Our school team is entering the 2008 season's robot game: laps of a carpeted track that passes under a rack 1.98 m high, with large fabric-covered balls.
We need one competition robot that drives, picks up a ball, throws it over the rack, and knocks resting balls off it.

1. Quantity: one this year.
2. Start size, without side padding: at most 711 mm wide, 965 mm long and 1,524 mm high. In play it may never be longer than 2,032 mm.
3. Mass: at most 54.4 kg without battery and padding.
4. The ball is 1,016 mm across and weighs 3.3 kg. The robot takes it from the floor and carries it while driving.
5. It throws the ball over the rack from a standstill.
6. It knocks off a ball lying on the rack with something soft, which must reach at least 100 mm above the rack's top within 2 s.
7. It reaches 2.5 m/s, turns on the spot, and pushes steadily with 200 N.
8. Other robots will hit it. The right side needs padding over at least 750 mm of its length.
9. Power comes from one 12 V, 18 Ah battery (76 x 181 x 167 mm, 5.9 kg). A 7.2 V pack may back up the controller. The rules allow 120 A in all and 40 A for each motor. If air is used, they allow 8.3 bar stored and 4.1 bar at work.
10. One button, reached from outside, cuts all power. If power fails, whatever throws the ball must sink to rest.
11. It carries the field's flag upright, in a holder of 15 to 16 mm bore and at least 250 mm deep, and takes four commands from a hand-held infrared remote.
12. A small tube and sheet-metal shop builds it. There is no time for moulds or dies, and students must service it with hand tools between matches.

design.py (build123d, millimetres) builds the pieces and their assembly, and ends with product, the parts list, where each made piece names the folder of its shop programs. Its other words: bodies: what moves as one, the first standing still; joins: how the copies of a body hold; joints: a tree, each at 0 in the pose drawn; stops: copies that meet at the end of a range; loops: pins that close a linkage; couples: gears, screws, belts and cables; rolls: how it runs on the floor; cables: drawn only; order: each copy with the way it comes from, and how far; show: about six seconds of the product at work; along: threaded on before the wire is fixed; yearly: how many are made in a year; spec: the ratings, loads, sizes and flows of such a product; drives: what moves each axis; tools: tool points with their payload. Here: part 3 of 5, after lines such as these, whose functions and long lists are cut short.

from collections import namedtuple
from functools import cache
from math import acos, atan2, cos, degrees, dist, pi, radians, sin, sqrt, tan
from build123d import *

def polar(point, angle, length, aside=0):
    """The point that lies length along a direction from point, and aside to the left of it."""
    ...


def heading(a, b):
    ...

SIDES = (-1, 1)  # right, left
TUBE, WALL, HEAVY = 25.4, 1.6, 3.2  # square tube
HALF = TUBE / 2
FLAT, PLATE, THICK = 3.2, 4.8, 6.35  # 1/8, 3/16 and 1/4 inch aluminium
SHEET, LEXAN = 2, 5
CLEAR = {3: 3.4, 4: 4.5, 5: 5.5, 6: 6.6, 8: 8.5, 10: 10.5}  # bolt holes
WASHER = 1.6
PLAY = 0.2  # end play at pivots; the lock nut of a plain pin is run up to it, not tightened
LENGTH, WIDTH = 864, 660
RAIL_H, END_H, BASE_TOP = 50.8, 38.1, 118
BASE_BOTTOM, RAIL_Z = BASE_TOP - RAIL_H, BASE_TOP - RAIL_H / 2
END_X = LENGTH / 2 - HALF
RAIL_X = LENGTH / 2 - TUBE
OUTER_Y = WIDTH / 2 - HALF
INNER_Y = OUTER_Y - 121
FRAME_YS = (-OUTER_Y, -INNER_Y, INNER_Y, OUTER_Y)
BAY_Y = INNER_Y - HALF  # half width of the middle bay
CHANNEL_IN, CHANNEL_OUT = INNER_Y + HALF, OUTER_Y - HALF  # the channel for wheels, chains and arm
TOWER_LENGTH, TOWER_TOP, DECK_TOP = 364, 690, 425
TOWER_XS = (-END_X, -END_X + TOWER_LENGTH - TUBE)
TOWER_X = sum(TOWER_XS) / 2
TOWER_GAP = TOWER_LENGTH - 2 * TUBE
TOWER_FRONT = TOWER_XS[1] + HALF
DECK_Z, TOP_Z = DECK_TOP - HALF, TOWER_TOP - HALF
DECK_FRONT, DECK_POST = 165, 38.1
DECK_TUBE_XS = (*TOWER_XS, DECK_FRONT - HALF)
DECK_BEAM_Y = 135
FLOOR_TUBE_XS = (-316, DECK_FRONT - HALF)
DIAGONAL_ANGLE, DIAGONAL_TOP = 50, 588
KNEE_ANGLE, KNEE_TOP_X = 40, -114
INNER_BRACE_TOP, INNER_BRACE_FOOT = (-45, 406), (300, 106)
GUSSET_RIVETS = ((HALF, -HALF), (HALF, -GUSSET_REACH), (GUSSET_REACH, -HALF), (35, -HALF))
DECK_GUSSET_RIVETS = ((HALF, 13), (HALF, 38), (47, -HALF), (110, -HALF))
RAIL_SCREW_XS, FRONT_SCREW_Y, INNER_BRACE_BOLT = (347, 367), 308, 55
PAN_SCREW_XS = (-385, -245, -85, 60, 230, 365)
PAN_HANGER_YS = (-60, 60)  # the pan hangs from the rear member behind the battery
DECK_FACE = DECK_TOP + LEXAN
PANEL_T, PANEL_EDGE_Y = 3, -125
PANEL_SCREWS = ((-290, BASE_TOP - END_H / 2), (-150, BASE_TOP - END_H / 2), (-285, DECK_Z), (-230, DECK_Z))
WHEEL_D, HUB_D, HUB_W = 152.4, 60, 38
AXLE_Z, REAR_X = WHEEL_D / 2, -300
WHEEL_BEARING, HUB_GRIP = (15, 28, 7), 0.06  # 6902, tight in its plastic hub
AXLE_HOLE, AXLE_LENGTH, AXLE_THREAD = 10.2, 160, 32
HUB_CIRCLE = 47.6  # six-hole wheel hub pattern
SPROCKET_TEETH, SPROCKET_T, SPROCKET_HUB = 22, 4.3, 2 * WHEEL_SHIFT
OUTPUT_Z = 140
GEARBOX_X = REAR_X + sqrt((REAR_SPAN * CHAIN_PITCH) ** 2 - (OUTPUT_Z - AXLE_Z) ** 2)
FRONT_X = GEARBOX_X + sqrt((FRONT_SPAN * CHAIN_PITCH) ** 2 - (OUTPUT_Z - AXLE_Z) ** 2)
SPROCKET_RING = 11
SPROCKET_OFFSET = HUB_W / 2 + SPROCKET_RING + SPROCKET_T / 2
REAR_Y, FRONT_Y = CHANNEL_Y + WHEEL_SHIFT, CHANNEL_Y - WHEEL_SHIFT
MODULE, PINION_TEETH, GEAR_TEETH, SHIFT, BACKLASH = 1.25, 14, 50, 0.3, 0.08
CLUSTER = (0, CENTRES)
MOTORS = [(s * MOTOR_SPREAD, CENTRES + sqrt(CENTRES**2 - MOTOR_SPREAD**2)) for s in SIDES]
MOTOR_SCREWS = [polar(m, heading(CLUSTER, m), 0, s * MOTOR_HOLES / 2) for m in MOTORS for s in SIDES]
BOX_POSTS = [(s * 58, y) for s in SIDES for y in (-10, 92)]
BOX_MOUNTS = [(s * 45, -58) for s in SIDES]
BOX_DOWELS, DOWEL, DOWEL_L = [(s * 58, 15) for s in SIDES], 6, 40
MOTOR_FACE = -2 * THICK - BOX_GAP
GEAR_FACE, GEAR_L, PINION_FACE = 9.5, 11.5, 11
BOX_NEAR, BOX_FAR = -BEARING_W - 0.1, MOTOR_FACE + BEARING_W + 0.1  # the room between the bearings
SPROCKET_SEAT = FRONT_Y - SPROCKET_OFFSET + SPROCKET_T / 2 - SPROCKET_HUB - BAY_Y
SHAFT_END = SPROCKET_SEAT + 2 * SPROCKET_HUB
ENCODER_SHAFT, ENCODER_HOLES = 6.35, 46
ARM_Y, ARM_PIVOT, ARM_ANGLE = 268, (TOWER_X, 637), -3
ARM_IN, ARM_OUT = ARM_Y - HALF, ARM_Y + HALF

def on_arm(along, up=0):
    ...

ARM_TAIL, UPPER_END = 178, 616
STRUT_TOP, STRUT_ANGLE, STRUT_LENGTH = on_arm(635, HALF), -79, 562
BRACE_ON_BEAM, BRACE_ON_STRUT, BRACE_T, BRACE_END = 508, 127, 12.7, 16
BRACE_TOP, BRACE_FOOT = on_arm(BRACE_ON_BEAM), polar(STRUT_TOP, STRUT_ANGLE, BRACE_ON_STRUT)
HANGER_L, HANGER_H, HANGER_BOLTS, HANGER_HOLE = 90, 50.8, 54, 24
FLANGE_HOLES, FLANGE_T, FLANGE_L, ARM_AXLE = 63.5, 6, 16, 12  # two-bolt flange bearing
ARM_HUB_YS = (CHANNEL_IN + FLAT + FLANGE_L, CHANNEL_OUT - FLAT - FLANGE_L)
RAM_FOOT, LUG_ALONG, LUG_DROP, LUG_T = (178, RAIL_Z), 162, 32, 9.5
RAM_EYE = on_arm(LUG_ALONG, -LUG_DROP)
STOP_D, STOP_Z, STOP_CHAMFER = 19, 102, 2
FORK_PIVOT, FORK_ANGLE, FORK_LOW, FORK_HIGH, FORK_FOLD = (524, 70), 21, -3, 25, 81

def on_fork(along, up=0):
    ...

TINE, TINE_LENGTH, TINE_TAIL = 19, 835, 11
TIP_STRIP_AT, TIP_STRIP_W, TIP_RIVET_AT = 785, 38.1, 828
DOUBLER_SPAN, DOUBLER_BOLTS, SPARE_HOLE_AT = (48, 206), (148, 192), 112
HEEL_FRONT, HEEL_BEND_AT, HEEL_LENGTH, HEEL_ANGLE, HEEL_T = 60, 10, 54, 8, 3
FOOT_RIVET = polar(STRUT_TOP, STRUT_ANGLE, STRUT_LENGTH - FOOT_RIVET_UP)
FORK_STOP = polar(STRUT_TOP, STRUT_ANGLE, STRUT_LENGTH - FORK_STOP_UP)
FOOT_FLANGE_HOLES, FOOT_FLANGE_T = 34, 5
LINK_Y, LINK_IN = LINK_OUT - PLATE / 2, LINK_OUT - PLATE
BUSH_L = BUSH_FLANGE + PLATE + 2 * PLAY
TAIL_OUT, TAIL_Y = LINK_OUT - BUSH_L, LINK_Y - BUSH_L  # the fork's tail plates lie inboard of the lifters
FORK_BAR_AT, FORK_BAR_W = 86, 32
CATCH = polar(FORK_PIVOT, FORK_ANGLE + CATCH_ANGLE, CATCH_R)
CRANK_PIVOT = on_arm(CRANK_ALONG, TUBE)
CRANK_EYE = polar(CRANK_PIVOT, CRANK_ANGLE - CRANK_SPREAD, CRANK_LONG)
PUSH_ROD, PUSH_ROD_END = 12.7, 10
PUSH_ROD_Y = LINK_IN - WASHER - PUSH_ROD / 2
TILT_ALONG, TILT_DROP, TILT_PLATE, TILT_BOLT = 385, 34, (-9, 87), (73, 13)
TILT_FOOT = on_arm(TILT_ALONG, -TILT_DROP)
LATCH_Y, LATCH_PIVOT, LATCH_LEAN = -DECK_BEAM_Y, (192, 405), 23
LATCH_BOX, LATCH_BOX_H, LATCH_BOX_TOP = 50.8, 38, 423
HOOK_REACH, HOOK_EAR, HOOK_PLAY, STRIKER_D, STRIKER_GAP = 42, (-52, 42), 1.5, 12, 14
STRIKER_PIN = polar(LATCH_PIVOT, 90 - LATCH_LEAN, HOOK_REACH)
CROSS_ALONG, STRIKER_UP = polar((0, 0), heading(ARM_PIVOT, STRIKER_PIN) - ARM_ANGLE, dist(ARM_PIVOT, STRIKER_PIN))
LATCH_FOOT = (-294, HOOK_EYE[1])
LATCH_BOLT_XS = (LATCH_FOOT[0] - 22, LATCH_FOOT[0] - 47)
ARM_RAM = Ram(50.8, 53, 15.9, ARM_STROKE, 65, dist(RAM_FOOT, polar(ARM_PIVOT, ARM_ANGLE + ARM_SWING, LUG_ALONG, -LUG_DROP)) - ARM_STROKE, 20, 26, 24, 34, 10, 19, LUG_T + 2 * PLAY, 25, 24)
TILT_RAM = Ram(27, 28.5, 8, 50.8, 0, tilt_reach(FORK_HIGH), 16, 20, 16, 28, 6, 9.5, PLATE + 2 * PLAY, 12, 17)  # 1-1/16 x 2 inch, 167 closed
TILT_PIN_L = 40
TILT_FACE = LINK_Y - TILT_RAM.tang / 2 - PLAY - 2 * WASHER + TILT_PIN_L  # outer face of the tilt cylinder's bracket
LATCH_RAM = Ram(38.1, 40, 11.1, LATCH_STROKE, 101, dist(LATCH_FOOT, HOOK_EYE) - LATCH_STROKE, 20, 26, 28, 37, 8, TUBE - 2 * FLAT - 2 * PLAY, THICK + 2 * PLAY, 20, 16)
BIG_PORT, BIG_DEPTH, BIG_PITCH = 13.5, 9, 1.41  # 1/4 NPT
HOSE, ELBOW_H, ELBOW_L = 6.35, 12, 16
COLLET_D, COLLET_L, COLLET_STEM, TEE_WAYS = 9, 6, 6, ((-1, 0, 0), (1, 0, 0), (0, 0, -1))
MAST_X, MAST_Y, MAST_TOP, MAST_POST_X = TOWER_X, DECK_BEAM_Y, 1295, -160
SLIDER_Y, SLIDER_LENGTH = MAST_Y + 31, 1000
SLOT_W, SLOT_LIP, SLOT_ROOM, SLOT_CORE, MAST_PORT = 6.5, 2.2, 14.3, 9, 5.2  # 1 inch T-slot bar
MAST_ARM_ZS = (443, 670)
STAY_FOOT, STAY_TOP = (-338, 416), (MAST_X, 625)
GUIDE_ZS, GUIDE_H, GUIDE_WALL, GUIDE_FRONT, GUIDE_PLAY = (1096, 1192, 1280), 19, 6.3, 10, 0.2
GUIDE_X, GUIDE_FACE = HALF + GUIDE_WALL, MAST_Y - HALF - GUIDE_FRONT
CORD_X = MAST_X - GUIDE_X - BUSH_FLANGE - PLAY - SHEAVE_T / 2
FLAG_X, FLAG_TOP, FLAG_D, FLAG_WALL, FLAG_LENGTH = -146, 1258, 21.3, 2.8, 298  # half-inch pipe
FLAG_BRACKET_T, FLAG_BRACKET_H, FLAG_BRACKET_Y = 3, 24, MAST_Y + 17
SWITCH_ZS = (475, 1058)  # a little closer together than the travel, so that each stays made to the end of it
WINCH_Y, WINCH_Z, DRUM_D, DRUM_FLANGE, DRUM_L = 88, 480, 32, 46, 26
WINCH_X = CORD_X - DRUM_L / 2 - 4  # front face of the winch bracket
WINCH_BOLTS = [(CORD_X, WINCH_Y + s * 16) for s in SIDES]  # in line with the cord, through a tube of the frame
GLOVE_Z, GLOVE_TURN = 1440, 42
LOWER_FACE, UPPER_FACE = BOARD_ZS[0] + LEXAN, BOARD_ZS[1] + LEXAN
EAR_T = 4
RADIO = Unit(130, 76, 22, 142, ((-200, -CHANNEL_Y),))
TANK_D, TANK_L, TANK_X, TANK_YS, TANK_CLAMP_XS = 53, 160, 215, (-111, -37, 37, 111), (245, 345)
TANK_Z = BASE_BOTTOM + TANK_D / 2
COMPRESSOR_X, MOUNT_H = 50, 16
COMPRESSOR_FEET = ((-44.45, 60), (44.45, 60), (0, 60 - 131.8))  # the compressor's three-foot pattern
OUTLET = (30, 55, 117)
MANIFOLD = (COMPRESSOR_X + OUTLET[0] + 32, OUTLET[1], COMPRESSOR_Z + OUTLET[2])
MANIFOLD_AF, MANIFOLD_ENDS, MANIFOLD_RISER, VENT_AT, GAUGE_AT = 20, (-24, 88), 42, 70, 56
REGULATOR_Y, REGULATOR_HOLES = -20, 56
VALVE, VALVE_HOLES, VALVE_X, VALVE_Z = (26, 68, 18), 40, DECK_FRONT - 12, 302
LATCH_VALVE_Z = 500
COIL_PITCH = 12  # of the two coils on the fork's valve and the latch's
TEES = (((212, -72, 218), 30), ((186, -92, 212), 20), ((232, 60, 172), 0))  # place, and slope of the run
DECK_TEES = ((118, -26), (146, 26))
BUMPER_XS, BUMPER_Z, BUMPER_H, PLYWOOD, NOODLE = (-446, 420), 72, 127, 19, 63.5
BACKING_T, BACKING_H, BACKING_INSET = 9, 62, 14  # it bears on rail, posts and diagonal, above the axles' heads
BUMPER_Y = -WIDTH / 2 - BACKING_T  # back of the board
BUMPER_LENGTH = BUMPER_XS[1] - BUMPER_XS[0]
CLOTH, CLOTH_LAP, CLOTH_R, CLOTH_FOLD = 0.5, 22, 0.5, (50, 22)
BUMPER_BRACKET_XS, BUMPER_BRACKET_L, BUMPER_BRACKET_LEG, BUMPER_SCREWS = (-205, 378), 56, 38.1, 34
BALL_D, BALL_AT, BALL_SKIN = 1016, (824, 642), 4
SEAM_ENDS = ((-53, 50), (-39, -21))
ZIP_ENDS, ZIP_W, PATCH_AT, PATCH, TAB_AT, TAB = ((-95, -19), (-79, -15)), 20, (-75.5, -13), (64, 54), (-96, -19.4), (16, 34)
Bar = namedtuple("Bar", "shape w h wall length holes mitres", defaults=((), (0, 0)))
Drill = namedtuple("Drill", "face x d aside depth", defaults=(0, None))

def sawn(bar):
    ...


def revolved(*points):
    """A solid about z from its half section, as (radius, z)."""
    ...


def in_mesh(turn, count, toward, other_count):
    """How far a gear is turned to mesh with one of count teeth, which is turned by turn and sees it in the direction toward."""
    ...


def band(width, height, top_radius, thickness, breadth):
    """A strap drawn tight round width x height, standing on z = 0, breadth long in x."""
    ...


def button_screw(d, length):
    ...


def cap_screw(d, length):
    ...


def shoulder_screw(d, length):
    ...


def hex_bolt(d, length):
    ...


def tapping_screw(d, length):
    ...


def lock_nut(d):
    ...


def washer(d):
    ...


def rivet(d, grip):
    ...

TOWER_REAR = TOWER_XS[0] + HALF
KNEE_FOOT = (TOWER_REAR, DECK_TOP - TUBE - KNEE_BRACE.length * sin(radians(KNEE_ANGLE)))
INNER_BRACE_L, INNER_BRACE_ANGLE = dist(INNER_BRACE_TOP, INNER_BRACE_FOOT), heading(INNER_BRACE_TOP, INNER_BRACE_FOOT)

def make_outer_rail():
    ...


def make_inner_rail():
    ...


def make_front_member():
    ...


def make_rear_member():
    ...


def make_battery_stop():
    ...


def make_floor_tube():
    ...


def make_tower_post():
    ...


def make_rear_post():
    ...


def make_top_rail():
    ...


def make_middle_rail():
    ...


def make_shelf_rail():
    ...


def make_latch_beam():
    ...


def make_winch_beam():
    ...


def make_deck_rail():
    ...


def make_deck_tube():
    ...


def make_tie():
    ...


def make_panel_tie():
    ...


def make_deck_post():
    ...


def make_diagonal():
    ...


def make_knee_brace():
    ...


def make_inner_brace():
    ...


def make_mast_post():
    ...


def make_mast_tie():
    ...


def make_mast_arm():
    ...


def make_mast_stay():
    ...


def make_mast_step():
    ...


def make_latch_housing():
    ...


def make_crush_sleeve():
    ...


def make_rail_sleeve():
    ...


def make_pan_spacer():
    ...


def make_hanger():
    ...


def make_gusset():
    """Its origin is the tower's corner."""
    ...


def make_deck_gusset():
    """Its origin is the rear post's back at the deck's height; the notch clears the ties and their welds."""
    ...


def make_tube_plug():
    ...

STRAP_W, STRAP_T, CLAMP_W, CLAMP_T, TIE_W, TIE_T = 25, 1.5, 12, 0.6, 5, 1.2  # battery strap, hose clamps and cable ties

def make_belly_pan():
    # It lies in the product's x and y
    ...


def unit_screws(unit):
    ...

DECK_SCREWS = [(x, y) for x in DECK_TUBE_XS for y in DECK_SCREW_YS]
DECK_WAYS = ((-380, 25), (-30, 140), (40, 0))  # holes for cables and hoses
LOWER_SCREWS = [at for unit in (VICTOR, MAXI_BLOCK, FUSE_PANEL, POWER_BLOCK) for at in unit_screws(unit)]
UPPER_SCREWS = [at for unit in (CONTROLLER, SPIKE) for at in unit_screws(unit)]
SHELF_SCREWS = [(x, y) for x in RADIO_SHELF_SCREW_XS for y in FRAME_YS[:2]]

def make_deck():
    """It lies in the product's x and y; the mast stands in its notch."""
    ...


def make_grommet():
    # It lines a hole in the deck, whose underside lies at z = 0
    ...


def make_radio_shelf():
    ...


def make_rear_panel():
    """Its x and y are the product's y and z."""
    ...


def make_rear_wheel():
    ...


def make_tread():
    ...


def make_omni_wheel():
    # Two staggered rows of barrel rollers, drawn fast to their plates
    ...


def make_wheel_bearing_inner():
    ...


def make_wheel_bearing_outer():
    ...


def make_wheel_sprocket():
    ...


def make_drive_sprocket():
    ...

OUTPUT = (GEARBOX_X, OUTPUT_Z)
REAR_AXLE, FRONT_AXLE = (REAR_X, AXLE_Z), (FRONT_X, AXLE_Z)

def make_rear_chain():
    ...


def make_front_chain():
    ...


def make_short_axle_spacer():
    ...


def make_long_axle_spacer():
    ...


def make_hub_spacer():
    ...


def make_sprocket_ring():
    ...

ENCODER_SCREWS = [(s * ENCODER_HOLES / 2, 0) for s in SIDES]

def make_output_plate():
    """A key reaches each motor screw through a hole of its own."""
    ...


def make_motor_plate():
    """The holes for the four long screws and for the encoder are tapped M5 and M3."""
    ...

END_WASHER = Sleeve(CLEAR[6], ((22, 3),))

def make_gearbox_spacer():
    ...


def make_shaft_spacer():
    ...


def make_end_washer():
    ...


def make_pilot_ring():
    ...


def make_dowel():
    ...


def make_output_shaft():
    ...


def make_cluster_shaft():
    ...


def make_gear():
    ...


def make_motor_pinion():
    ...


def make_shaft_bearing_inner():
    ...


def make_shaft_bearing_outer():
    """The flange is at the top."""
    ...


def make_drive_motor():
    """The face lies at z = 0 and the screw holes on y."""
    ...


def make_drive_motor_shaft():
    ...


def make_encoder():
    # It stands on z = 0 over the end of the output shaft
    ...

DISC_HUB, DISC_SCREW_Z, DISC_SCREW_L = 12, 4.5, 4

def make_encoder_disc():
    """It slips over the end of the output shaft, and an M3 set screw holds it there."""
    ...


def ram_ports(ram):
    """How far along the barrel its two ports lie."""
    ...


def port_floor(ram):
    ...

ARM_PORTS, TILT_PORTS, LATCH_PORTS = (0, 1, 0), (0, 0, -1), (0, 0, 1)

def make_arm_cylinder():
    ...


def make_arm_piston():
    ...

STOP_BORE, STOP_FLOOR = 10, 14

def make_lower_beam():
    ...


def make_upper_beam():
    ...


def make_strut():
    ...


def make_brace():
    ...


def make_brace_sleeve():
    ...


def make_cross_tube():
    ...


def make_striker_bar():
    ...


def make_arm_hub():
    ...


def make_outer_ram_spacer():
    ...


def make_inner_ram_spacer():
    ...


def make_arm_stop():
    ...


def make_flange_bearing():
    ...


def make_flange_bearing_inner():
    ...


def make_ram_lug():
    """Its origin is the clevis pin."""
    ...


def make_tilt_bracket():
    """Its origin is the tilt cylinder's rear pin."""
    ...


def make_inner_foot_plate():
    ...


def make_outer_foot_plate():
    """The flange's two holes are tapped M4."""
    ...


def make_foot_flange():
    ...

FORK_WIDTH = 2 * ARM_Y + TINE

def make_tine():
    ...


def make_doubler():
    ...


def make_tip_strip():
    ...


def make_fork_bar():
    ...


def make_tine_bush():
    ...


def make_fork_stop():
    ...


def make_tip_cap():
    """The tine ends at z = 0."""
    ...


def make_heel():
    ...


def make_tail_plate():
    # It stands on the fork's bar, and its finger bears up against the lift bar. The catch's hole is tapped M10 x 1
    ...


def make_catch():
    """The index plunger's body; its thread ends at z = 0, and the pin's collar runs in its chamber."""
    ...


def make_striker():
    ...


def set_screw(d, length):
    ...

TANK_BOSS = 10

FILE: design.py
def make_compressor():
    """It stands on z = 0, its motor along y and its finned head on top."""
    with BuildPart() as part:
        with BuildSketch():
            for foot in COMPRESSOR_FEET:
                SlotCenterPoint((foot[0] / 2, (foot[1] + 55) / 2), foot, 18)
            with Locations(*COMPRESSOR_FEET):
                Circle(CLEAR[5] / 2, mode=Mode.SUBTRACT)
        extrude(amount=EAR_T)
        with BuildSketch(Plane.XZ.offset(-30)):
            with Locations((0, 43)):
                Circle(40)
        extrude(amount=88)
        with BuildSketch():
            with Locations((0, OUTLET[1])):
                RectangleRounded(2 * OUTLET[0], 54, 8)
        extrude(amount=132)
        with BuildSketch(Plane.XY.offset(132)):
            with Locations((0, OUTLET[1])), GridLocations(9, 0, 6, 1):
                Rectangle(3, 46)
        extrude(amount=18)
        with Locations(Plane(OUTLET, z_dir=(1, 0, 0))):
            Hole(BIG_PORT / 2, BIG_DEPTH + 2)
    return part.part


def make_rubber_mount():
    with BuildPart() as part:
        Cylinder(9, MOUNT_H, align=(Align.CENTER, Align.CENTER, Align.MIN))
        with Locations((0, 0, 0), (0, 0, MOUNT_H)):
            Hole(2.5, 7)
    return part.part


# The manifold's ports, as (mouth, the way that it faces).
SWITCH_PORT, VENT_PORT = ((0, 0, MANIFOLD_RISER), (0, 0, 1)), ((0, VENT_AT, 16), (0, 0, 1))
RELIEF_PORT, GAUGE_PORT = ((0, MANIFOLD_ENDS[1], 0), (0, 1, 0)), ((-16, GAUGE_AT, 0), (-1, 0, 0))
MANIFOLD_PORTS = (SWITCH_PORT, VENT_PORT, RELIEF_PORT, GAUGE_PORT)
NIPPLE = MANIFOLD[0] - COMPRESSOR_X - OUTLET[0]


def make_manifold():
    # Brass tees and nipples, drawn as one
    with BuildPart() as part:
        with BuildSketch(Plane.XZ.offset(-MANIFOLD_ENDS[0])):
            Rectangle(MANIFOLD_AF, MANIFOLD_AF)
        extrude(amount=MANIFOLD_ENDS[0] - MANIFOLD_ENDS[1])
        with Locations(Plane((0, 0, 0), z_dir=(-1, 0, 0))):
            Cylinder(9, NIPPLE, align=(Align.CENTER, Align.CENTER, Align.MIN))
            Cylinder(BIG_PORT / 2, NIPPLE + BIG_DEPTH, align=(Align.CENTER, Align.CENTER, Align.MIN))
        for origin, way in MANIFOLD_PORTS:
            with Locations(Plane(origin, z_dir=way)):
                Cylinder(9, max(abs(origin[2]), 10), align=(Align.CENTER, Align.CENTER, Align.MAX))
                Hole(BIG_PORT / 2, BIG_DEPTH + 2)
    return part.part


def screwed_in(*steps):
    """A fitting with a 1/4 NPT stub under z = 0, and above it steps of (across, height, sides); no sides is round."""
    with BuildPart() as part:
        Cylinder(BIG_PORT / 2, BIG_DEPTH, align=(Align.CENTER, Align.CENTER, Align.MAX))
        z = 0
        for size, height, sides in steps:
            with BuildSketch(Plane.XY.offset(z)):
                if sides:
                    RegularPolygon(size / 2, sides, major_radius=False)
                else:
                    Circle(size / 2)
            extrude(amount=height)
            z += height
    return part.part


SWITCH_BODY = 46


def make_pressure_switch():
    return screwed_in((26, SWITCH_BODY, 6), (20, 8, 0))


def make_pressure_switch_cap():
    return revolved((0, 8), (10, 8), (10, 0), (13, 0), (13, 20), (11, 22), (0, 22))


def make_vent_valve():
    with BuildPart() as part:
        add(screwed_in((18, 10, 6), (8, 12, 0)))
        with Locations((0, 0, 22)):
            Box(6, 30, 16, align=(Align.CENTER, Align.CENTER, Align.MIN))
    return part.part


def make_relief_valve():
    return screwed_in((17, 10, 6), (14, 16, 0), (5, 5, 0))


def make_gauge():
    return screwed_in((12, 8, 4), (40, 20, 0))


REGULATOR_H = 122


def make_regulator():
    """With its foot, and its gauge toward -x."""
    with BuildPart() as part:
        with BuildSketch():
            SlotCenterToCenter(REGULATOR_HOLES, 16, rotation=90)
            with GridLocations(0, REGULATOR_HOLES, 1, 2):
                Circle(CLEAR[4] / 2, mode=Mode.SUBTRACT)
        extrude(amount=EAR_T)
        add(revolved((0, 0), (12, 0), (12, 26), (18, 32), (18, REGULATOR_H - 22), (14, REGULATOR_H - 18), (14, REGULATOR_H), (0, REGULATOR_H)))
        with Locations(Plane((0, 0, 70), z_dir=(-1, 0, 0))):
            Cylinder(6, 26, align=(Align.CENTER, Align.CENTER, Align.MIN))
        with Locations(Plane((-24, 0, 70), z_dir=(-1, 0, 0))):
            Cylinder(20, 18, align=(Align.CENTER, Align.CENTER, Align.MIN))
    return part.part


def solenoid_valve(coils, coil_w):
    """It lies on z = 0, long in y, with its coils at +y. The two needles on top throttle its exhausts; the one for the arm's rod ends stands wide open."""
    with BuildPart() as part:
        with BuildSketch():
            RectangleRounded(*VALVE[:2], 2)
            with GridLocations(0, VALVE_HOLES, 1, 2):
                Circle(CLEAR[4] / 2, mode=Mode.SUBTRACT)
        extrude(amount=VALVE[2])
        with Locations((0, VALVE[1] / 2, VALVE[2] / 2)), GridLocations(COIL_PITCH, 0, coils, 1):
            Box(coil_w, 16, 14, align=(Align.CENTER, Align.MIN, Align.CENTER))
        with Locations((0, 0, VALVE[2])), GridLocations(12, 0, 2, 1):
            Cylinder(4, 10, align=(Align.CENTER, Align.CENTER, Align.MIN))
    return part.part


def make_valve():
    return solenoid_valve(1, 18)


def make_venting_valve():
    # One coil opens the hook and the other holds it shut; on the fork, one tilts it up and the other down. With both off, both ends of the cylinders are vented
    return solenoid_valve(2, 10)


def make_valve_tie():
    return band(VALVE[0], TUBE + VALVE[2], 0.1, TIE_T, TIE_W)


# ================================================================ bumper and ball
BUMPER_BRACKET = Bar("angle", BUMPER_BRACKET_LEG, BUMPER_BRACKET_LEG, FLAT, BUMPER_BRACKET_L,
                     (Drill("-Z", BUMPER_BRACKET_L / 2, CLEAR[6], HALF), *(Drill("-Y", (BUMPER_BRACKET_L + s * BUMPER_SCREWS) / 2, CLEAR[5], 24) for s in SIDES)))
BUMPER_SCREW_Z = BASE_TOP + 24
BUMPER_BOARD = Bar("rect", PLYWOOD, BUMPER_H, 0, BUMPER_LENGTH,
                   tuple(Drill("+Y", x + s * BUMPER_SCREWS / 2 - BUMPER_XS[0], 3.3, BUMPER_SCREW_Z - BUMPER_Z - BUMPER_H / 2, 15) for x in BUMPER_BRACKET_XS for s in SIDES))
BUMPER_FOAM = Bar("tube", NOODLE, NOODLE, 22, BUMPER_LENGTH)
BUMPER_BACKING = Bar("rect", BACKING_T, BACKING_H, 0, BUMPER_LENGTH - 2 * BACKING_INSET,
                     tuple(hole._replace(x=hole.x - BACKING_INSET, d=CLEAR[5], depth=None) for hole in BUMPER_BOARD.holes))
BUMPER_DEPTH = PLYWOOD + NOODLE


def make_bumper_bracket():
    return sawn(BUMPER_BRACKET)


def make_bumper_board():
    return sawn(BUMPER_BOARD)


def make_bumper_backing():
    return sawn(BUMPER_BACKING)


def make_bumper_foam():
    return sawn(BUMPER_FOAM)


def bumper_section(grow):
    """Across the bumper: x from the board's back toward the foam, y up from its middle."""
    with BuildSketch() as section:
        with Locations((BUMPER_DEPTH / 2, 0)):
            Rectangle(BUMPER_DEPTH + 2 * grow, BUMPER_H + 2 * grow)
        fillet(section.vertices().group_by(Axis.X)[-1], NOODLE / 2 + grow)
        fillet(section.vertices().group_by(Axis.X)[0], CLOTH_R + grow)
    return section.sketch


def make_bumper_cover():
    """It lies along z, wraps the foam, and laps onto the back of the board."""
    with BuildPart() as part:
        with BuildSketch():
            add(bumper_section(CLOTH))
            add(bumper_section(0), mode=Mode.SUBTRACT)
            Rectangle(10, BUMPER_H - 2 * CLOTH_LAP, mode=Mode.SUBTRACT)
        extrude(amount=BUMPER_LENGTH / 2 + CLOTH, both=True)
    return part.part


def make_bumper_end():
    with BuildPart() as part:
        extrude(bumper_section(0), amount=CLOTH)
    return part.part


def make_bumper_fold():
    """The corner of cloth that is turned over the top or the bottom of an end."""
    with BuildPart() as part:
        with BuildSketch():
            with Locations((CLOTH_R, BUMPER_H / 2)):
                Polygon((0, 0), (0, -CLOTH_FOLD[1]), (CLOTH_FOLD[0], 0), align=None)
        extrude(amount=CLOTH / 2, both=True)
    return part.part


def make_staple():
    with BuildPart() as part:
        Box(12, 1.2, 0.6, align=(Align.CENTER, Align.CENTER, Align.MIN))
        with GridLocations(11.4, 0, 2, 1):
            Box(0.6, 1.2, 10, align=(Align.CENTER, Align.CENTER, Align.MAX))
    return part.part


def on_ball(azimuth, elevation):
    return Vector(*polar((0, 0), azimuth, cos(radians(elevation))), sin(radians(elevation))) * BALL_D / 2

def ball_plane(at):
    """It touches the ball at (azimuth, elevation), with x along the zip."""
    normal, run = on_ball(*at).normalized(), on_ball(*ZIP_ENDS[1]) - on_ball(*ZIP_ENDS[0])
    return Plane(on_ball(*at), x_dir=run - normal * run.dot(normal), z_dir=normal)


def sewn_on(at, length, width, height):
    """A patch that lies on the ball."""
    with BuildPart() as part:
        with BuildSketch(ball_plane(at).offset(-15)):
            RectangleRounded(length, width, 2)
        extrude(amount=20)
        Sphere(BALL_D / 2 + height, mode=Mode.INTERSECT)
    return part.part


def seams():
    top, bottom = (on_ball(*end) for end in SEAM_ENDS)
    middle, z = (top + bottom).normalized(), (top - bottom).normalized()
    x, y = ((middle + middle.cross(z) * s).normalized() for s in (1, -1))
    ends = [(a * p + b * q + c, a * p + b * q - c) for a, b, c in ((x, y, z), (y, z, x), (z, x, y)) for p in SIDES for q in SIDES]
    ends += [(a * p + b, a * p - b) for a, b in ((x, y), (y, z), (z, x)) for p in SIDES]
    with BuildPart() as part:
        for start, end in ends:
            normal, r = start.cross(end).normalized(), BALL_D / 2
            with BuildSketch(Plane((0, 0, 0), x_dir=start, z_dir=start.cross(normal))):
                Polygon((r - 1.5, 0), (r + 1, -2), (r + 1, 2), align=None)
            revolve(axis=Axis((0, 0, 0), normal), revolution_arc=start.get_angle(end))
    return part.part


def pressed_flat(point, angle, size):
    """The plane in which the ball lies on the inner edge of a square tube, on both sides; the ball is to the left of the tube."""
    along, aside = polar((0, 0), heading(point, BALL_AT) - angle, dist(point, BALL_AT))
    x, z = polar((0, 0), angle, 0, size / 2 - aside)
    return [Plane(edge, z_dir=edge) for edge in ((x, s * (ARM_Y - size / 2), z) for s in SIDES)]


def lying_ball(inset):
    with BuildPart() as part:
        Sphere(BALL_D / 2 - inset)
        for plane in (*pressed_flat(FORK_PIVOT, FORK_ANGLE, TINE), *pressed_flat(STRUT_TOP, STRUT_ANGLE, TUBE)):
            split(bisect_by=plane.offset(-inset), keep=Keep.BOTTOM)
    return part.part


def make_ball():
    # Cover and bladder are one skin, without creases
    grooves = seams()
    patches = [sewn_on(PATCH_AT, *PATCH, 2), sewn_on(TAB_AT, *TAB, 2)]
    air = lying_ball(BALL_SKIN)
    with BuildPart() as part:
        add(lying_ball(0))
        add(grooves, mode=Mode.SUBTRACT)
        add(patches)
        add(air, mode=Mode.SUBTRACT)
    return part.part


def make_ball_zip():
    middle = [(a + b) / 2 for a, b in zip(*ZIP_ENDS)]
    tape = sewn_on(middle, (on_ball(*ZIP_ENDS[1]) - on_ball(*ZIP_ENDS[0])).length, ZIP_W, 1.5)
    patches = [sewn_on(PATCH_AT, *PATCH, 2), sewn_on(TAB_AT, *TAB, 2)]
    with BuildPart() as part:
        add(tape)
        Sphere(BALL_D / 2, mode=Mode.SUBTRACT)
        add(patches, mode=Mode.SUBTRACT)
    return part.part


# ================================================================ places
def facing(x, y, z, way, x_way=None):
    """A place whose z points along way."""
    return Plane((x, y, z), x_dir=x_way or ((0, 1, 0) if way[0] else (1, 0, 0)), z_dir=way).location


def side_view(point, y, angle=0):
    """A place in side view: x at angle, y to the left of it, z toward the robot's right."""
    return facing(point[0], y, point[1], (0, -1, 0), (cos(radians(angle)), 0, sin(radians(angle))))


def both(point, y, angle=0):
    return [side_view(point, s * y, angle) for s in SIDES]


def outward(point, y, way=1):
    """On both sides, at y from the middle, with z pointing out (or in, if way is -1)."""
    return [facing(point[0], s * y, point[1], (0, s * way, 0)) for s in SIDES]


def inward(point, y):
    return outward(point, y, -1)


def crosswise(x, y, z):
    """For a bar that runs along +y."""
    return facing(x, y, z, UP, (0, 1, 0))


def leaning(point, y, angle):
    """For a flat bar that runs along +y, with its z square to the direction angle."""
    return facing(point[0], y, point[1], (-sin(radians(angle)), 0, cos(radians(angle))), (0, 1, 0))


def at_each(piece, places):
    return [place * piece for place in places]


UP, DOWN, AHEAD, BACK, LEFT, RIGHT = (0, 0, 1), (0, 0, -1), (1, 0, 0), (-1, 0, 0), (0, 1, 0), (0, -1, 0)
FRAME_SIDES = (-1, -1, 1, 1)
GUSSETS = [facing(x + a * HALF, y + s * (HALF + SHEET / 2), TOWER_TOP, (0, a, 0), (-a, 0, 0)) for y, s in zip(FRAME_YS, FRAME_SIDES) for x, a in zip(TOWER_XS, SIDES)]
GUSSET_RIVET_PLACES = [facing(x + a * (HALF - u), y + s * (HALF + SHEET), TOWER_TOP + v, (0, s, 0))
                       for y, s in zip(FRAME_YS, FRAME_SIDES) for x, a in zip(TOWER_XS, SIDES) for u, v in GUSSET_RIVETS]
DECK_GUSSETS = [side_view((-LENGTH / 2, DECK_TOP), y + s * (HALF + SHEET / 2)) for y, s in zip(FRAME_YS, FRAME_SIDES)]
DECK_RIVET_PLACES = [facing(u - LENGTH / 2, y + s * (HALF + SHEET), DECK_TOP + v, (0, s, 0)) for y, s in zip(FRAME_YS, FRAME_SIDES) for u, v in DECK_GUSSET_RIVETS]
FRAME_SCREWS = [*(Pos(x, s * INNER_Y, BASE_TOP) for x in (*RAIL_SCREW_XS, END_X) for s in SIDES), *(facing(LENGTH / 2, s * FRONT_SCREW_Y, BASE_TOP - END_H / 2, AHEAD) for s in SIDES)]
INNER_BRACE_PIN, TILT_BRACKET_PIN = polar(INNER_BRACE_FOOT, INNER_BRACE_ANGLE, -INNER_BRACE_BOLT), polar(TILT_FOOT, ARM_ANGLE, *TILT_BOLT)
HANGER_WAYS = (-1, 1, -1, 1)  # the way that each hanger's top leg points
HANGER_FACES = [y - way * (HALF + FLAT) for y, way in zip(FRAME_YS, HANGER_WAYS)]
ARM_BEARINGS = [facing(TOWER_X, y, ARM_PIVOT[1], (0, -way, 0)) for y, way in zip(HANGER_FACES, HANGER_WAYS)]

WHEELS = [*outward(REAR_AXLE, REAR_Y), *outward(FRONT_AXLE, FRONT_Y)]  # rear right, rear left, front right, front left
WHEEL_BEARINGS = [wheel * Pos(0, 0, z) for wheel in WHEELS for z in (-HUB_W / 2, HUB_W / 2 - WHEEL_BEARING[2])]
GEARBOXES = [facing(GEARBOX_X, s * BAY_Y, OUTPUT_Z, (0, s, 0), (-s, 0, 0)) for s in SIDES]
CLUSTER_TURN = in_mesh(0, GEAR_TEETH, 90, PINION_TEETH)
CLUSTERS = [box * Pos(*CLUSTER) * Rot(0, 0, CLUSTER_TURN) for box in GEARBOXES]
MOTOR_CASES = [box * Pos(*m, MOTOR_FACE) * Rot(0, 0, heading(CLUSTER, m)) for box in GEARBOXES for m in MOTORS]
MOTOR_SHAFTS = [box * Pos(*m, MOTOR_FACE) * Rot(0, 0, in_mesh(CLUSTER_TURN, GEAR_TEETH, heading(CLUSTER, m), PINION_TEETH)) for box in GEARBOXES for m in MOTORS]
FLIP = Rot(180, 0, 0)
SHAFT_BEARINGS = [shaft * end for shafts in zip(GEARBOXES, CLUSTERS) for shaft in shafts for end in (FLIP, Pos(0, 0, MOTOR_FACE))]

ARM_RAM_ANGLE, TILT_RAM_ANGLE = heading(RAM_FOOT, RAM_EYE), heading(TILT_FOOT, CRANK_EYE)
ARM_RAMS, LATCH_RAMS = both(RAM_FOOT, ARM_Y, ARM_RAM_ANGLE), [side_view(LATCH_FOOT, LATCH_Y)]
TILT_RAMS = [place * turn for place, turn in zip(both(TILT_FOOT, LINK_Y, TILT_RAM_ANGLE), (Pos(), FLIP))]  # their ports face inboard
ELBOWS = [place * facing(*(Vector(x, 0, 0) + Vector(way) * port_floor(ram)), way, (turn, 0, 0))
          for ram, way, places, turns in ((ARM_RAM, ARM_PORTS, ARM_RAMS, (1, -1)), (TILT_RAM, TILT_PORTS, TILT_RAMS, (-1, -1)), (LATCH_RAM, LATCH_PORTS, LATCH_RAMS, (1, -1)))
          for place in places for x, turn in zip(ram_ports(ram), turns)]
TANK_OUTLETS = ((UP, LEFT), (LEFT, RIGHT), (RIGHT, LEFT), (UP, RIGHT))  # the tanks are piped in series
ELBOWS += [facing(x, y, TANK_Z, way, outlet) for y, outlets in zip(TANK_YS, TANK_OUTLETS)
           for x, way, outlet in zip((TANK_X - TANK_BOSS, TANK_X + TANK_L + TANK_BOSS), (BACK, AHEAD), outlets)]
TEE_PLACES = [*(facing(*at, (0, sin(radians(slope)), cos(radians(slope))), (0, cos(radians(slope)), -sin(radians(slope)))) for at, slope in TEES),
              *(facing(*at, DECK_FACE + 7, AHEAD) for at in DECK_TEES)]
COLLETS = [*(elbow * facing(ELBOW_L, 0, ELBOW_H, AHEAD) for elbow in ELBOWS),
           *(tee * facing(*(Vector(way) * ELBOW_L), way) for tee in TEE_PLACES for way in TEE_WAYS)]

MAST_FACE = MAST_Y - HALF
NEAR_NUT_ZS, FRONT_NUT_ZS = (MAST_ARM_ZS[0], STAY_TOP[1], MAST_ARM_ZS[1], *GUIDE_ZS), (*SWITCH_ZS, *GUIDE_ZS[:2])
SLOT_NUTS = [*(facing(MAST_X, MAST_FACE + SLOT_LIP, z, RIGHT) for z in NEAR_NUT_ZS), *(facing(MAST_X + HALF - SLOT_LIP, MAST_Y, z, AHEAD) for z in FRONT_NUT_ZS),
             facing(MAST_X - HALF + SLOT_LIP, MAST_Y, GUIDE_ZS[2], BACK)]
SHEAVE_PIN = facing(MAST_X - GUIDE_X, MAST_Y, GUIDE_ZS[2], BACK)
WINCH = facing(WINCH_X - FLAT, WINCH_Y, WINCH_Z, AHEAD, UP)
DRUM_PLACE = facing(CORD_X - DRUM_L / 2, WINCH_Y, WINCH_Z, AHEAD, UP)
FLAG_Y = FLAG_BRACKET_Y - FLAG_D / 2
GLOVE = Pos(MAST_X, SLIDER_Y, GLOVE_Z) * Rot(0, 0, GLOVE_TURN)
PANEL = facing(-LENGTH / 2, 0, 0, AHEAD)
MANIFOLD_PLACES = [Pos(*MANIFOLD) * facing(*origin, way) for origin, way in MANIFOLD_PORTS]
VALVES = [*(facing(VALVE_X, s * BAY_Y, VALVE_Z, (0, -s, 0), (s, 0, 0)) for s in SIDES), facing(TOWER_FRONT, INNER_Y, LATCH_VALVE_Z, AHEAD)]
UNIT_BOLTS = [Pos(*at, z) for z, places in ((LOWER_FACE, LOWER_SCREWS), (UPPER_FACE, UPPER_SCREWS), (DECK_FACE, unit_screws(RADIO))) for at in places]
BUMPER = facing(sum(BUMPER_XS) / 2, BUMPER_Y, BUMPER_Z + BUMPER_H / 2, BACK, RIGHT)
BALL = Pos(BALL_AT[0], 0, BALL_AT[1])
ROD_BUSH_END = PUSH_ROD_Y - PUSH_ROD / 2 - PLAY
BUSH_END = LINK_IN - PLAY
BUSH_ENDS = ((FORK_PIVOT, BUSH_END - BUSH_L), (CRANK_PIVOT, BUSH_END))
# Pins that something turns on are shoulder screws: the shoulder's diameter and length.
PINS = {"Arm clevis bolt": (10, ARM_RAM.clevis), "Tilt pin": (6, TILT_PIN_L), "Tilt clevis bolt": (6, TILT_RAM.clevis),
        "Hook pin": (8, 50), "Latch clevis bolt": (8, LATCH_RAM.clevis), "Latch foot bolt": (8, 25)}
TANK_TOP = BASE_BOTTOM + TANK_D
DECK_SLEEVES = [Pos(*at, DECK_TOP - TUBE) for at in (*((x, LATCH_Y) for x in LATCH_BOLT_XS), *WINCH_BOLTS)]

if __name__ == "__main__":
    assembly = Compound(children=[
        # frame
        *at_each(make_outer_rail(), [Pos(-RAIL_X, s * OUTER_Y, RAIL_Z) for s in SIDES]),  # Outer rail
        *at_each(make_inner_rail(), [Pos(-RAIL_X, s * INNER_Y, RAIL_Z) for s in SIDES]),  # Inner rail
        crosswise(END_X, -WIDTH / 2, BASE_TOP - END_H / 2) * make_front_member(),  # Front member-1
        crosswise(-END_X, -WIDTH / 2, BASE_TOP - END_H / 2) * make_rear_member(),  # Rear member-1
        crosswise(FLOOR_TUBE_XS[0], -BAY_Y, BASE_TOP - HALF) * make_battery_stop(),  # Battery stop-1
        crosswise(FLOOR_TUBE_XS[1], -BAY_Y, BASE_BOTTOM + HALF) * make_floor_tube(),  # Floor tube-1
        *at_each(make_tower_post(), [facing(TOWER_XS[1], y, BASE_TOP, (0, s, 0), UP) for y, s in zip(FRAME_YS, FRAME_SIDES)]),  # Tower post
        *at_each(make_rear_post(), [facing(TOWER_XS[0], y, BASE_TOP, (0, s, 0), UP) for y, s in zip(FRAME_YS, FRAME_SIDES)]),  # Rear post
        *at_each(make_top_rail(), [facing(TOWER_X + s * TOWER_GAP / 2, y, TOP_Z, (0, s, 0), (-s, 0, 0)) for y, s in zip(FRAME_YS, FRAME_SIDES)]),  # Top rail
        *at_each(make_shelf_rail(), [Pos(TOWER_REAR, y, DECK_Z) for y in FRAME_YS[:2]]),  # Shelf rail
        *at_each(make_middle_rail(), [Pos(TOWER_REAR, y, DECK_Z) for y in (*FRAME_YS[2:], DECK_BEAM_Y)]),  # Middle rail
        Pos(TOWER_REAR, LATCH_Y, DECK_Z) * make_latch_beam(),  # Latch beam-1
        crosswise(CORD_X, HALF - DECK_BEAM_Y, DECK_Z) * make_winch_beam(),  # Winch beam-1
        *at_each(make_deck_rail(), [Pos(TOWER_FRONT, s * INNER_Y, DECK_Z) for s in SIDES]),  # Deck rail
        *at_each(make_deck_tube(), [crosswise(x, -BAY_Y, DECK_Z) for x in DECK_TUBE_XS]),  # Deck tube
        crosswise(TOWER_XS[0], -CHANNEL_OUT, DECK_Z) * make_panel_tie(),  # Panel tie-1
        *at_each(make_tie(), [crosswise(TOWER_XS[1], -CHANNEL_OUT, DECK_Z), *(crosswise(x, CHANNEL_IN, DECK_Z) for x in TOWER_XS)]),  # Tie
        *at_each(make_deck_post(), both((DECK_FRONT - DECK_POST / 2, BASE_TOP), INNER_Y, 90)),  # Deck post
        *at_each(make_diagonal(), both((TOWER_FRONT, DIAGONAL_TOP), OUTER_Y, -DIAGONAL_ANGLE)),  # Diagonal
        *at_each(make_knee_brace(), both(KNEE_FOOT, OUTER_Y, KNEE_ANGLE)),  # Knee brace
        *at_each(make_inner_brace(), both(INNER_BRACE_TOP, BAY_Y - FLAT / 2, INNER_BRACE_ANGLE)),  # Inner brace
        *at_each(button_screw(5, 12), [*inward(INNER_BRACE_PIN, BAY_Y - FLAT), *outward(TILT_BRACKET_PIN, TILT_FACE)]),  # Short bolt
        *at_each(lock_nut(5), [*outward(INNER_BRACE_PIN, BAY_Y), *inward(TILT_BRACKET_PIN, TILT_FACE - PLATE)]),  # Short bolt nut
        *at_each(tapping_screw(4.8, 13), FRAME_SCREWS),  # Frame screw
        side_view((MAST_POST_X, DECK_TOP), MAST_Y, 90) * make_mast_post(),  # Mast post-1
        crosswise(MAST_POST_X, MAST_Y + HALF, TOP_Z) * make_mast_tie(),  # Mast tie-1
        *at_each(make_mast_arm(), [side_view((MAST_X - HALF, z), MAST_FACE - HALF) for z in MAST_ARM_ZS]),  # Mast arm
        side_view(STAY_FOOT, MAST_FACE - FLAT / 2, heading(STAY_FOOT, STAY_TOP)) * make_mast_stay(),  # Mast stay-1
        crosswise(MAST_X, MAST_FACE, DECK_TOP + FLAT / 2) * make_mast_step(),  # Mast step-1
        side_view((DECK_FRONT + LATCH_BOX / 2, LATCH_BOX_TOP - LATCH_BOX_H), LATCH_Y, 90) * make_latch_housing(),  # Latch housing-1
        *at_each(make_gusset(), GUSSETS),  # Gusset
        *at_each(make_deck_gusset(), DECK_GUSSETS),  # Deck gusset
        *at_each(rivet(4, SHEET + WALL), GUSSET_RIVET_PLACES + DECK_RIVET_PLACES),  # Gusset rivet
        *at_each(make_tube_plug(), [Pos(x, y, TOWER_TOP) for y in FRAME_YS for x in TOWER_XS]),  # Post plug
        Pos(0, 0, BASE_BOTTOM) * make_belly_pan(),  # Belly pan-1
        *at_each(tapping_screw(4.8, 13), [facing(x, s * INNER_Y, BASE_BOTTOM - SHEET, DOWN) for s in SIDES for x in PAN_SCREW_XS]),  # Pan screw
        *at_each(make_pan_spacer(), [side_view((-END_X, BASE_BOTTOM), y, 90) for y in PAN_HANGER_YS]),  # Pan spacer
        *at_each(tapping_screw(4.8, 25), [facing(-END_X, y, BASE_BOTTOM - SHEET, DOWN) for y in PAN_HANGER_YS]),  # Long pan screw
        Pos(0, 0, DECK_TOP) * make_deck(),  # Deck-1
        *at_each(make_grommet(), [Pos(*at, DECK_TOP) for at in DECK_WAYS]),  # Grommet
        Pos(0, 0, DECK_TOP) * make_radio_shelf(),  # Radio shelf-1
        *at_each(tapping_screw(3.5, 13), [Pos(x, y, DECK_FACE) for x, y in DECK_SCREWS + SHELF_SCREWS]),  # Deck screw
        PANEL * Pos(0, 0, -PANEL_T) * make_rear_panel(),  # Rear panel-1
        *at_each(tapping_screw(4.8, 13), [facing(-LENGTH / 2 - PANEL_T, y, z, BACK) for y, z in PANEL_SCREWS]),  # Panel screw
        # wheels
        *at_each(make_rear_wheel(), WHEELS[:2]),  # Rear wheel
        *at_each(make_tread(), WHEELS[:2]),  # Tread
        *at_each(make_omni_wheel(), [facing(FRONT_X, s * FRONT_Y, AXLE_Z, (0, s, 0)) for s in SIDES]),  # Omni wheel
        *at_each(make_wheel_bearing_inner(), WHEEL_BEARINGS),  # Wheel bearing inner
        *at_each(make_wheel_bearing_outer(), WHEEL_BEARINGS),  # Wheel bearing outer
        *at_each(make_hub_spacer(), [wheel * Pos(0, 0, WHEEL_BEARING[2] - HUB_W / 2) for wheel in WHEELS]),  # Hub spacer
        *at_each(make_sprocket_ring(), [wheel * Pos(0, 0, -HUB_W / 2 - SPROCKET_RING) for wheel in WHEELS]),  # Sprocket ring
        *at_each(make_wheel_sprocket(), [wheel * Pos(0, 0, -SPROCKET_OFFSET) for wheel in WHEELS]),  # Wheel sprocket
        *at_each(tapping_screw(4.8, 32), [wheel * Pos(*polar((0, 0), 60 * k, HUB_CIRCLE / 2), -SPROCKET_OFFSET - SPROCKET_T / 2) * FLIP for wheel in WHEELS for k in range(6)]),  # Sprocket screw
        *at_each(make_short_axle_spacer(), [*inward(REAR_AXLE, CHANNEL_OUT - PLAY), *outward(FRONT_AXLE, CHANNEL_IN + PLAY)]),  # Short axle spacer
        *at_each(make_long_axle_spacer(), [*outward(REAR_AXLE, CHANNEL_IN + PLAY), *inward(FRONT_AXLE, CHANNEL_OUT - PLAY)]),  # Long axle spacer
        *at_each(hex_bolt(10, AXLE_LENGTH), [place for at in (REAR_AXLE, FRONT_AXLE, RAM_FOOT) for place in outward(at, WIDTH / 2)]),  # Axle bolt
        *at_each(lock_nut(10), [place for at in (REAR_AXLE, FRONT_AXLE, RAM_FOOT) for place in inward(at, BAY_Y)]),  # Axle nut
        *at_each(make_rear_chain(), both(OUTPUT, REAR_Y - SPROCKET_OFFSET, heading(OUTPUT, REAR_AXLE))),  # Rear chain
        *at_each(make_front_chain(), both(OUTPUT, FRONT_Y - SPROCKET_OFFSET, heading(OUTPUT, FRONT_AXLE))),  # Front chain
        # gearboxes
        *at_each(make_output_plate(), [box * Pos(0, 0, -THICK) for box in GEARBOXES]),  # Output plate
        *at_each(make_motor_plate(), [box * Pos(0, 0, MOTOR_FACE) for box in GEARBOXES]),  # Motor plate
        *at_each(make_gearbox_spacer(), [box * Pos(*at, MOTOR_FACE + THICK) for box in GEARBOXES for at in BOX_POSTS]),  # Gearbox spacer
        *at_each(make_dowel(), [box * Pos(*at, (MOTOR_FACE - DOWEL_L) / 2) for box in GEARBOXES for at in BOX_DOWELS]),  # Dowel
        *at_each(button_screw(5, 45), [box * Pos(*at) for box in GEARBOXES for at in BOX_POSTS]),  # Gearbox screw
        *at_each(button_screw(6, 40), [box * Pos(*at, -THICK) * FLIP for box in GEARBOXES for at in BOX_MOUNTS]),  # Gearbox bolt
        *at_each(lock_nut(6), [box * Pos(*at, TUBE) for box in GEARBOXES for at in BOX_MOUNTS]),  # Gearbox nut
        *at_each(make_rail_sleeve(), [facing(GEARBOX_X + x, s * INNER_Y + HALF, OUTPUT_Z + z, RIGHT) for s in SIDES for x, z in BOX_MOUNTS]),  # Rail sleeve
        *at_each(make_shaft_bearing_inner(), SHAFT_BEARINGS),  # Shaft bearing inner
        *at_each(make_shaft_bearing_outer(), SHAFT_BEARINGS),  # Shaft bearing outer
        *at_each(make_output_shaft(), GEARBOXES),  # Output shaft
        *at_each(make_cluster_shaft(), CLUSTERS),  # Cluster shaft
        *at_each(make_gear(), [*(box * Pos(0, 0, BOX_NEAR - GEAR_L) for box in GEARBOXES), *(shaft * Pos(0, 0, BOX_FAR + GEAR_L) * FLIP for shaft in CLUSTERS)]),  # Gear
        *at_each(make_shaft_spacer(), GEARBOXES),  # Shaft spacer
        *at_each(make_drive_sprocket(), [box * Pos(0, 0, SPROCKET_SEAT + k * SPROCKET_HUB) for k in (0, 1) for box in GEARBOXES]),  # Drive sprocket
        *at_each(make_end_washer(), [box * Pos(0, 0, SHAFT_END) for box in GEARBOXES]),  # End washer
        *at_each(button_screw(6, 16), [box * Pos(0, 0, SHAFT_END + END_WASHER.steps[0][1]) for box in GEARBOXES]),  # End screw
        *at_each(make_drive_motor(), MOTOR_CASES),  # Drive motor
        *at_each(make_drive_motor_shaft(), MOTOR_SHAFTS),  # Drive motor shaft
        *at_each(make_pilot_ring(), MOTOR_CASES),  # Pilot ring
        *at_each(make_motor_pinion(), [shaft * Pos(0, 0, BOX_FAR + GEAR_L + 0.75 - PINION_FACE - MOTOR_FACE) for shaft in MOTOR_SHAFTS]),  # Motor pinion
        *at_each(cap_screw(5, 14), [box * Pos(*at, MOTOR_FACE + THICK) for box in GEARBOXES for at in MOTOR_SCREWS]),  # Motor screw
        *at_each(make_encoder(), [box * Pos(0, 0, MOTOR_FACE) * FLIP for box in GEARBOXES]),  # Encoder
        *at_each(make_encoder_disc(), [box * Pos(0, 0, MOTOR_FACE) * FLIP for box in GEARBOXES]),  # Encoder disc
        *at_each(set_screw(3, DISC_SCREW_L), [box * Pos(0, 0, MOTOR_FACE) * FLIP * facing(0, ENCODER_SHAFT / 2 + DISC_SCREW_L, DISC_SCREW_Z, (0, 1, 0)) for box in GEARBOXES]),  # Disc screw
        *at_each(button_screw(3, 8), [box * Pos(*at, MOTOR_FACE - 2.5) * FLIP for box in GEARBOXES for at in ENCODER_SCREWS]),  # Encoder screw
        # arm bearings and cylinders
        *at_each(make_hanger(), [facing(TOWER_X + way * HANGER_L / 2, y, TOWER_TOP - TUBE, DOWN, (-way, 0, 0)) for y, way in zip(HANGER_FACES, HANGER_WAYS)]),  # Hanger
        *at_each(make_crush_sleeve(), [*(facing(TOWER_X + s * HANGER_BOLTS / 2, y, TOWER_TOP, DOWN) for y in FRAME_YS for s in SIDES), *DECK_SLEEVES]),  # Crush sleeve
        *at_each(button_screw(6, 40), [Pos(TOWER_X + s * HANGER_BOLTS / 2, y, TOWER_TOP) for y in FRAME_YS for s in SIDES]),  # Hanger bolt
        *at_each(washer(6), [facing(TOWER_X + s * HANGER_BOLTS / 2, y, TOWER_TOP - TUBE - FLAT, DOWN) for y in FRAME_YS for s in SIDES]),  # Hanger washer
        *at_each(lock_nut(6), [facing(TOWER_X + s * HANGER_BOLTS / 2, y, TOWER_TOP - TUBE - FLAT - WASHER, DOWN) for y in FRAME_YS for s in SIDES]),  # Hanger nut
        *at_each(make_flange_bearing(), ARM_BEARINGS),  # Flange bearing
        *at_each(make_flange_bearing_inner(), ARM_BEARINGS),  # Flange bearing inner
        *at_each(button_screw(6, 20), [place * Pos(s * FLANGE_HOLES / 2, 0, -FLAT) * FLIP for place in ARM_BEARINGS for s in SIDES]),  # Flange bolt
        *at_each(lock_nut(6), [place * Pos(s * FLANGE_HOLES / 2, 0, FLANGE_T) for place in ARM_BEARINGS for s in SIDES]),  # Flange nut
        *at_each(cap_screw(12, 110), outward(ARM_PIVOT, CHANNEL_OUT - FLAT)),  # Arm axle
        *at_each(lock_nut(12), inward(ARM_PIVOT, CHANNEL_IN + FLAT)),  # Arm axle nut
        *at_each(make_arm_cylinder(), ARM_RAMS),  # Arm cylinder
        *at_each(make_arm_piston(), both(RAM_EYE, ARM_Y, ARM_RAM_ANGLE)),  # Arm piston
        *at_each(make_outer_ram_spacer(), inward(RAM_FOOT, CHANNEL_OUT)),  # Outer ram spacer
        *at_each(make_inner_ram_spacer(), outward(RAM_FOOT, CHANNEL_IN)),  # Inner ram spacer
        *at_each(shoulder_screw(*PINS["Arm clevis bolt"]), outward(RAM_EYE, ARM_Y + ARM_RAM.clevis / 2)),  # Arm clevis bolt
        *at_each(lock_nut(8), inward(RAM_EYE, ARM_Y - ARM_RAM.clevis / 2)),  # Arm clevis nut
        *at_each(make_arm_stop(), [facing(LENGTH / 2, s * ARM_Y, STOP_Z, AHEAD) for s in SIDES]),  # Arm stop
        *at_each(tapping_screw(4.8, 25), [facing(LENGTH / 2 + STOP_FLOOR, s * ARM_Y, STOP_Z, AHEAD) for s in SIDES]),  # Stop screw
        # arm
        *at_each(make_lower_beam(), both(on_arm(-ARM_TAIL), ARM_Y, ARM_ANGLE)),  # Lower beam
        *at_each(make_upper_beam(), both(on_arm(-ARM_TAIL, TUBE), ARM_Y, ARM_ANGLE)),  # Upper beam
        *at_each(make_tube_plug(), [place * facing(0, 0, 0, AHEAD) for place in both(on_arm(UPPER_END, TUBE), ARM_Y, ARM_ANGLE)]),  # Beam plug
        *at_each(make_arm_hub(), outward(ARM_PIVOT, ARM_HUB_YS[0])),  # Arm hub
        *at_each(make_ram_lug(), both(RAM_EYE, ARM_Y, ARM_ANGLE)),  # Ram lug
        *at_each(make_strut(), both(STRUT_TOP, ARM_Y, STRUT_ANGLE)),  # Strut
        leaning(on_arm(CROSS_ALONG), -ARM_IN, ARM_ANGLE) * make_cross_tube(),  # Cross tube-1
        *at_each(make_brace(), both(polar(BRACE_TOP, heading(BRACE_TOP, BRACE_FOOT), -BRACE_END), ARM_OUT + BRACE_T / 2, heading(BRACE_TOP, BRACE_FOOT))),  # Brace

        *at_each(make_brace_sleeve(), [place for at in (BRACE_TOP, BRACE_FOOT) for place in outward(at, ARM_IN)]),  # Brace sleeve
        *at_each(washer(6), [place for at in (BRACE_TOP, BRACE_FOOT) for place in (*outward(at, ARM_OUT + BRACE_T), *inward(at, ARM_IN))]),  # Brace washer
        *at_each(button_screw(6, 50), [place for at in (BRACE_TOP, BRACE_FOOT) for place in outward(at, ARM_OUT + BRACE_T + WASHER)]),  # Brace bolt
        *at_each(lock_nut(6), [place for at in (BRACE_TOP, BRACE_FOOT) for place in inward(at, ARM_IN - WASHER)]),  # Brace nut
        *at_each(make_outer_foot_plate(), both(FORK_PIVOT, ARM_OUT + PLATE / 2)),  # Outer foot plate
        *at_each(make_inner_foot_plate(), both(FORK_PIVOT, ARM_IN - FLAT / 2)),  # Inner foot plate
        *at_each(rivet(4, PLATE + WALL), outward(FOOT_RIVET, ARM_OUT + PLATE)),  # Foot rivet
        *at_each(make_fork_stop(), outward(FORK_STOP, ARM_IN - FLAT - BUSH_L)),  # Fork stop
        *at_each(washer(6), outward(FORK_STOP, ARM_OUT)),  # Fork stop washer
        *at_each(button_screw(6, 45), outward(FORK_STOP, ARM_OUT + WASHER)),  # Fork stop bolt
        *at_each(lock_nut(6), inward(FORK_STOP, ARM_IN - FLAT - BUSH_L)),  # Fork stop nut
        *at_each(make_foot_flange(), outward(FORK_PIVOT, ARM_OUT + PLATE)),  # Foot flange
        *at_each(button_screw(4, 10), [place * Pos(s * FOOT_FLANGE_HOLES / 2, 0, FOOT_FLANGE_T) for place in outward(FORK_PIVOT, ARM_OUT + PLATE) for s in SIDES]),  # Foot screw
        *at_each(make_tilt_bracket(), both(TILT_FOOT, TILT_FACE - PLATE / 2, ARM_ANGLE)),  # Tilt bracket
        *at_each(make_striker_bar(), [side_view(on_arm(CROSS_ALONG, -HALF), LATCH_Y + s * (STRIKER_GAP + PLATE) / 2, ARM_ANGLE - 90) for s in SIDES]),  # Striker bar
        side_view(STRIKER_PIN, LATCH_Y + STRIKER_GAP / 2) * make_striker(),  # Striker-1
        side_view(STRIKER_PIN, LATCH_Y - STRIKER_GAP / 2 - PLATE) * button_screw(8, 35),  # Striker bolt-1
        side_view(STRIKER_PIN, LATCH_Y + STRIKER_GAP / 2 + PLATE) * FLIP * lock_nut(8),  # Striker nut-1
        # fork
        *at_each(make_tine(), both(on_fork(-TINE_TAIL), ARM_Y, FORK_ANGLE)),  # Tine
        *at_each(make_tine_bush(), [*inward(FORK_PIVOT, ARM_OUT), *outward(FORK_PIVOT, ARM_IN)]),  # Tine bush
        *at_each(make_heel(), [place * facing(0, 0, 0, (0, -1, 0), BACK) for place in both(on_fork(HEEL_BEND_AT, -TINE / 2), ARM_Y, FORK_ANGLE)]),  # Heel
        *at_each(make_doubler(), both(on_fork(DOUBLER_SPAN[0]), ARM_Y - TINE / 2 - FLAT / 2, FORK_ANGLE)),  # Doubler
        *at_each(button_screw(5, 30), [place for x in DOUBLER_BOLTS for place in outward(on_fork(x), ARM_Y + TINE / 2)]),  # Doubler bolt
        *at_each(lock_nut(5), [place for x in DOUBLER_BOLTS for place in inward(on_fork(x), ARM_Y - TINE / 2 - FLAT)]),  # Doubler nut
        leaning(on_fork(TIP_STRIP_AT, -TINE / 2 - FLAT / 2), -FORK_WIDTH / 2, FORK_ANGLE) * make_tip_strip(),  # Tip strip-1
        *at_each(button_screw(5, 30), [leaning(on_fork(TIP_STRIP_AT, -TINE / 2 - FLAT), s * ARM_Y, FORK_ANGLE + 180) for s in SIDES]),  # Tip bolt
        *at_each(lock_nut(5), [leaning(on_fork(TIP_STRIP_AT, TINE / 2), s * ARM_Y, FORK_ANGLE) for s in SIDES]),  # Tip nut
        *at_each(make_tip_cap(), [place * facing(0, 0, 0, AHEAD) for place in both(on_fork(TINE_LENGTH), ARM_Y, FORK_ANGLE)]),  # Tip cap
        *at_each(rivet(3, TINE), outward(on_fork(TIP_RIVET_AT), ARM_Y + TINE / 2)),  # Tip rivet
        leaning(on_fork(FORK_BAR_AT, -TINE / 2 - THICK / 2), -FORK_WIDTH / 2, FORK_ANGLE) * make_fork_bar(),  # Fork bar-1
        *at_each(button_screw(5, 25), [leaning(on_fork(FORK_BAR_AT, TINE / 2), s * ARM_Y, FORK_ANGLE) for s in SIDES]),  # Fork bar screw
        *at_each(make_tail_plate(), both(FORK_PIVOT, TAIL_Y, FORK_ANGLE)),  # Tail plate
        *at_each(make_catch(), inward(CATCH, TAIL_OUT)),  # Catch
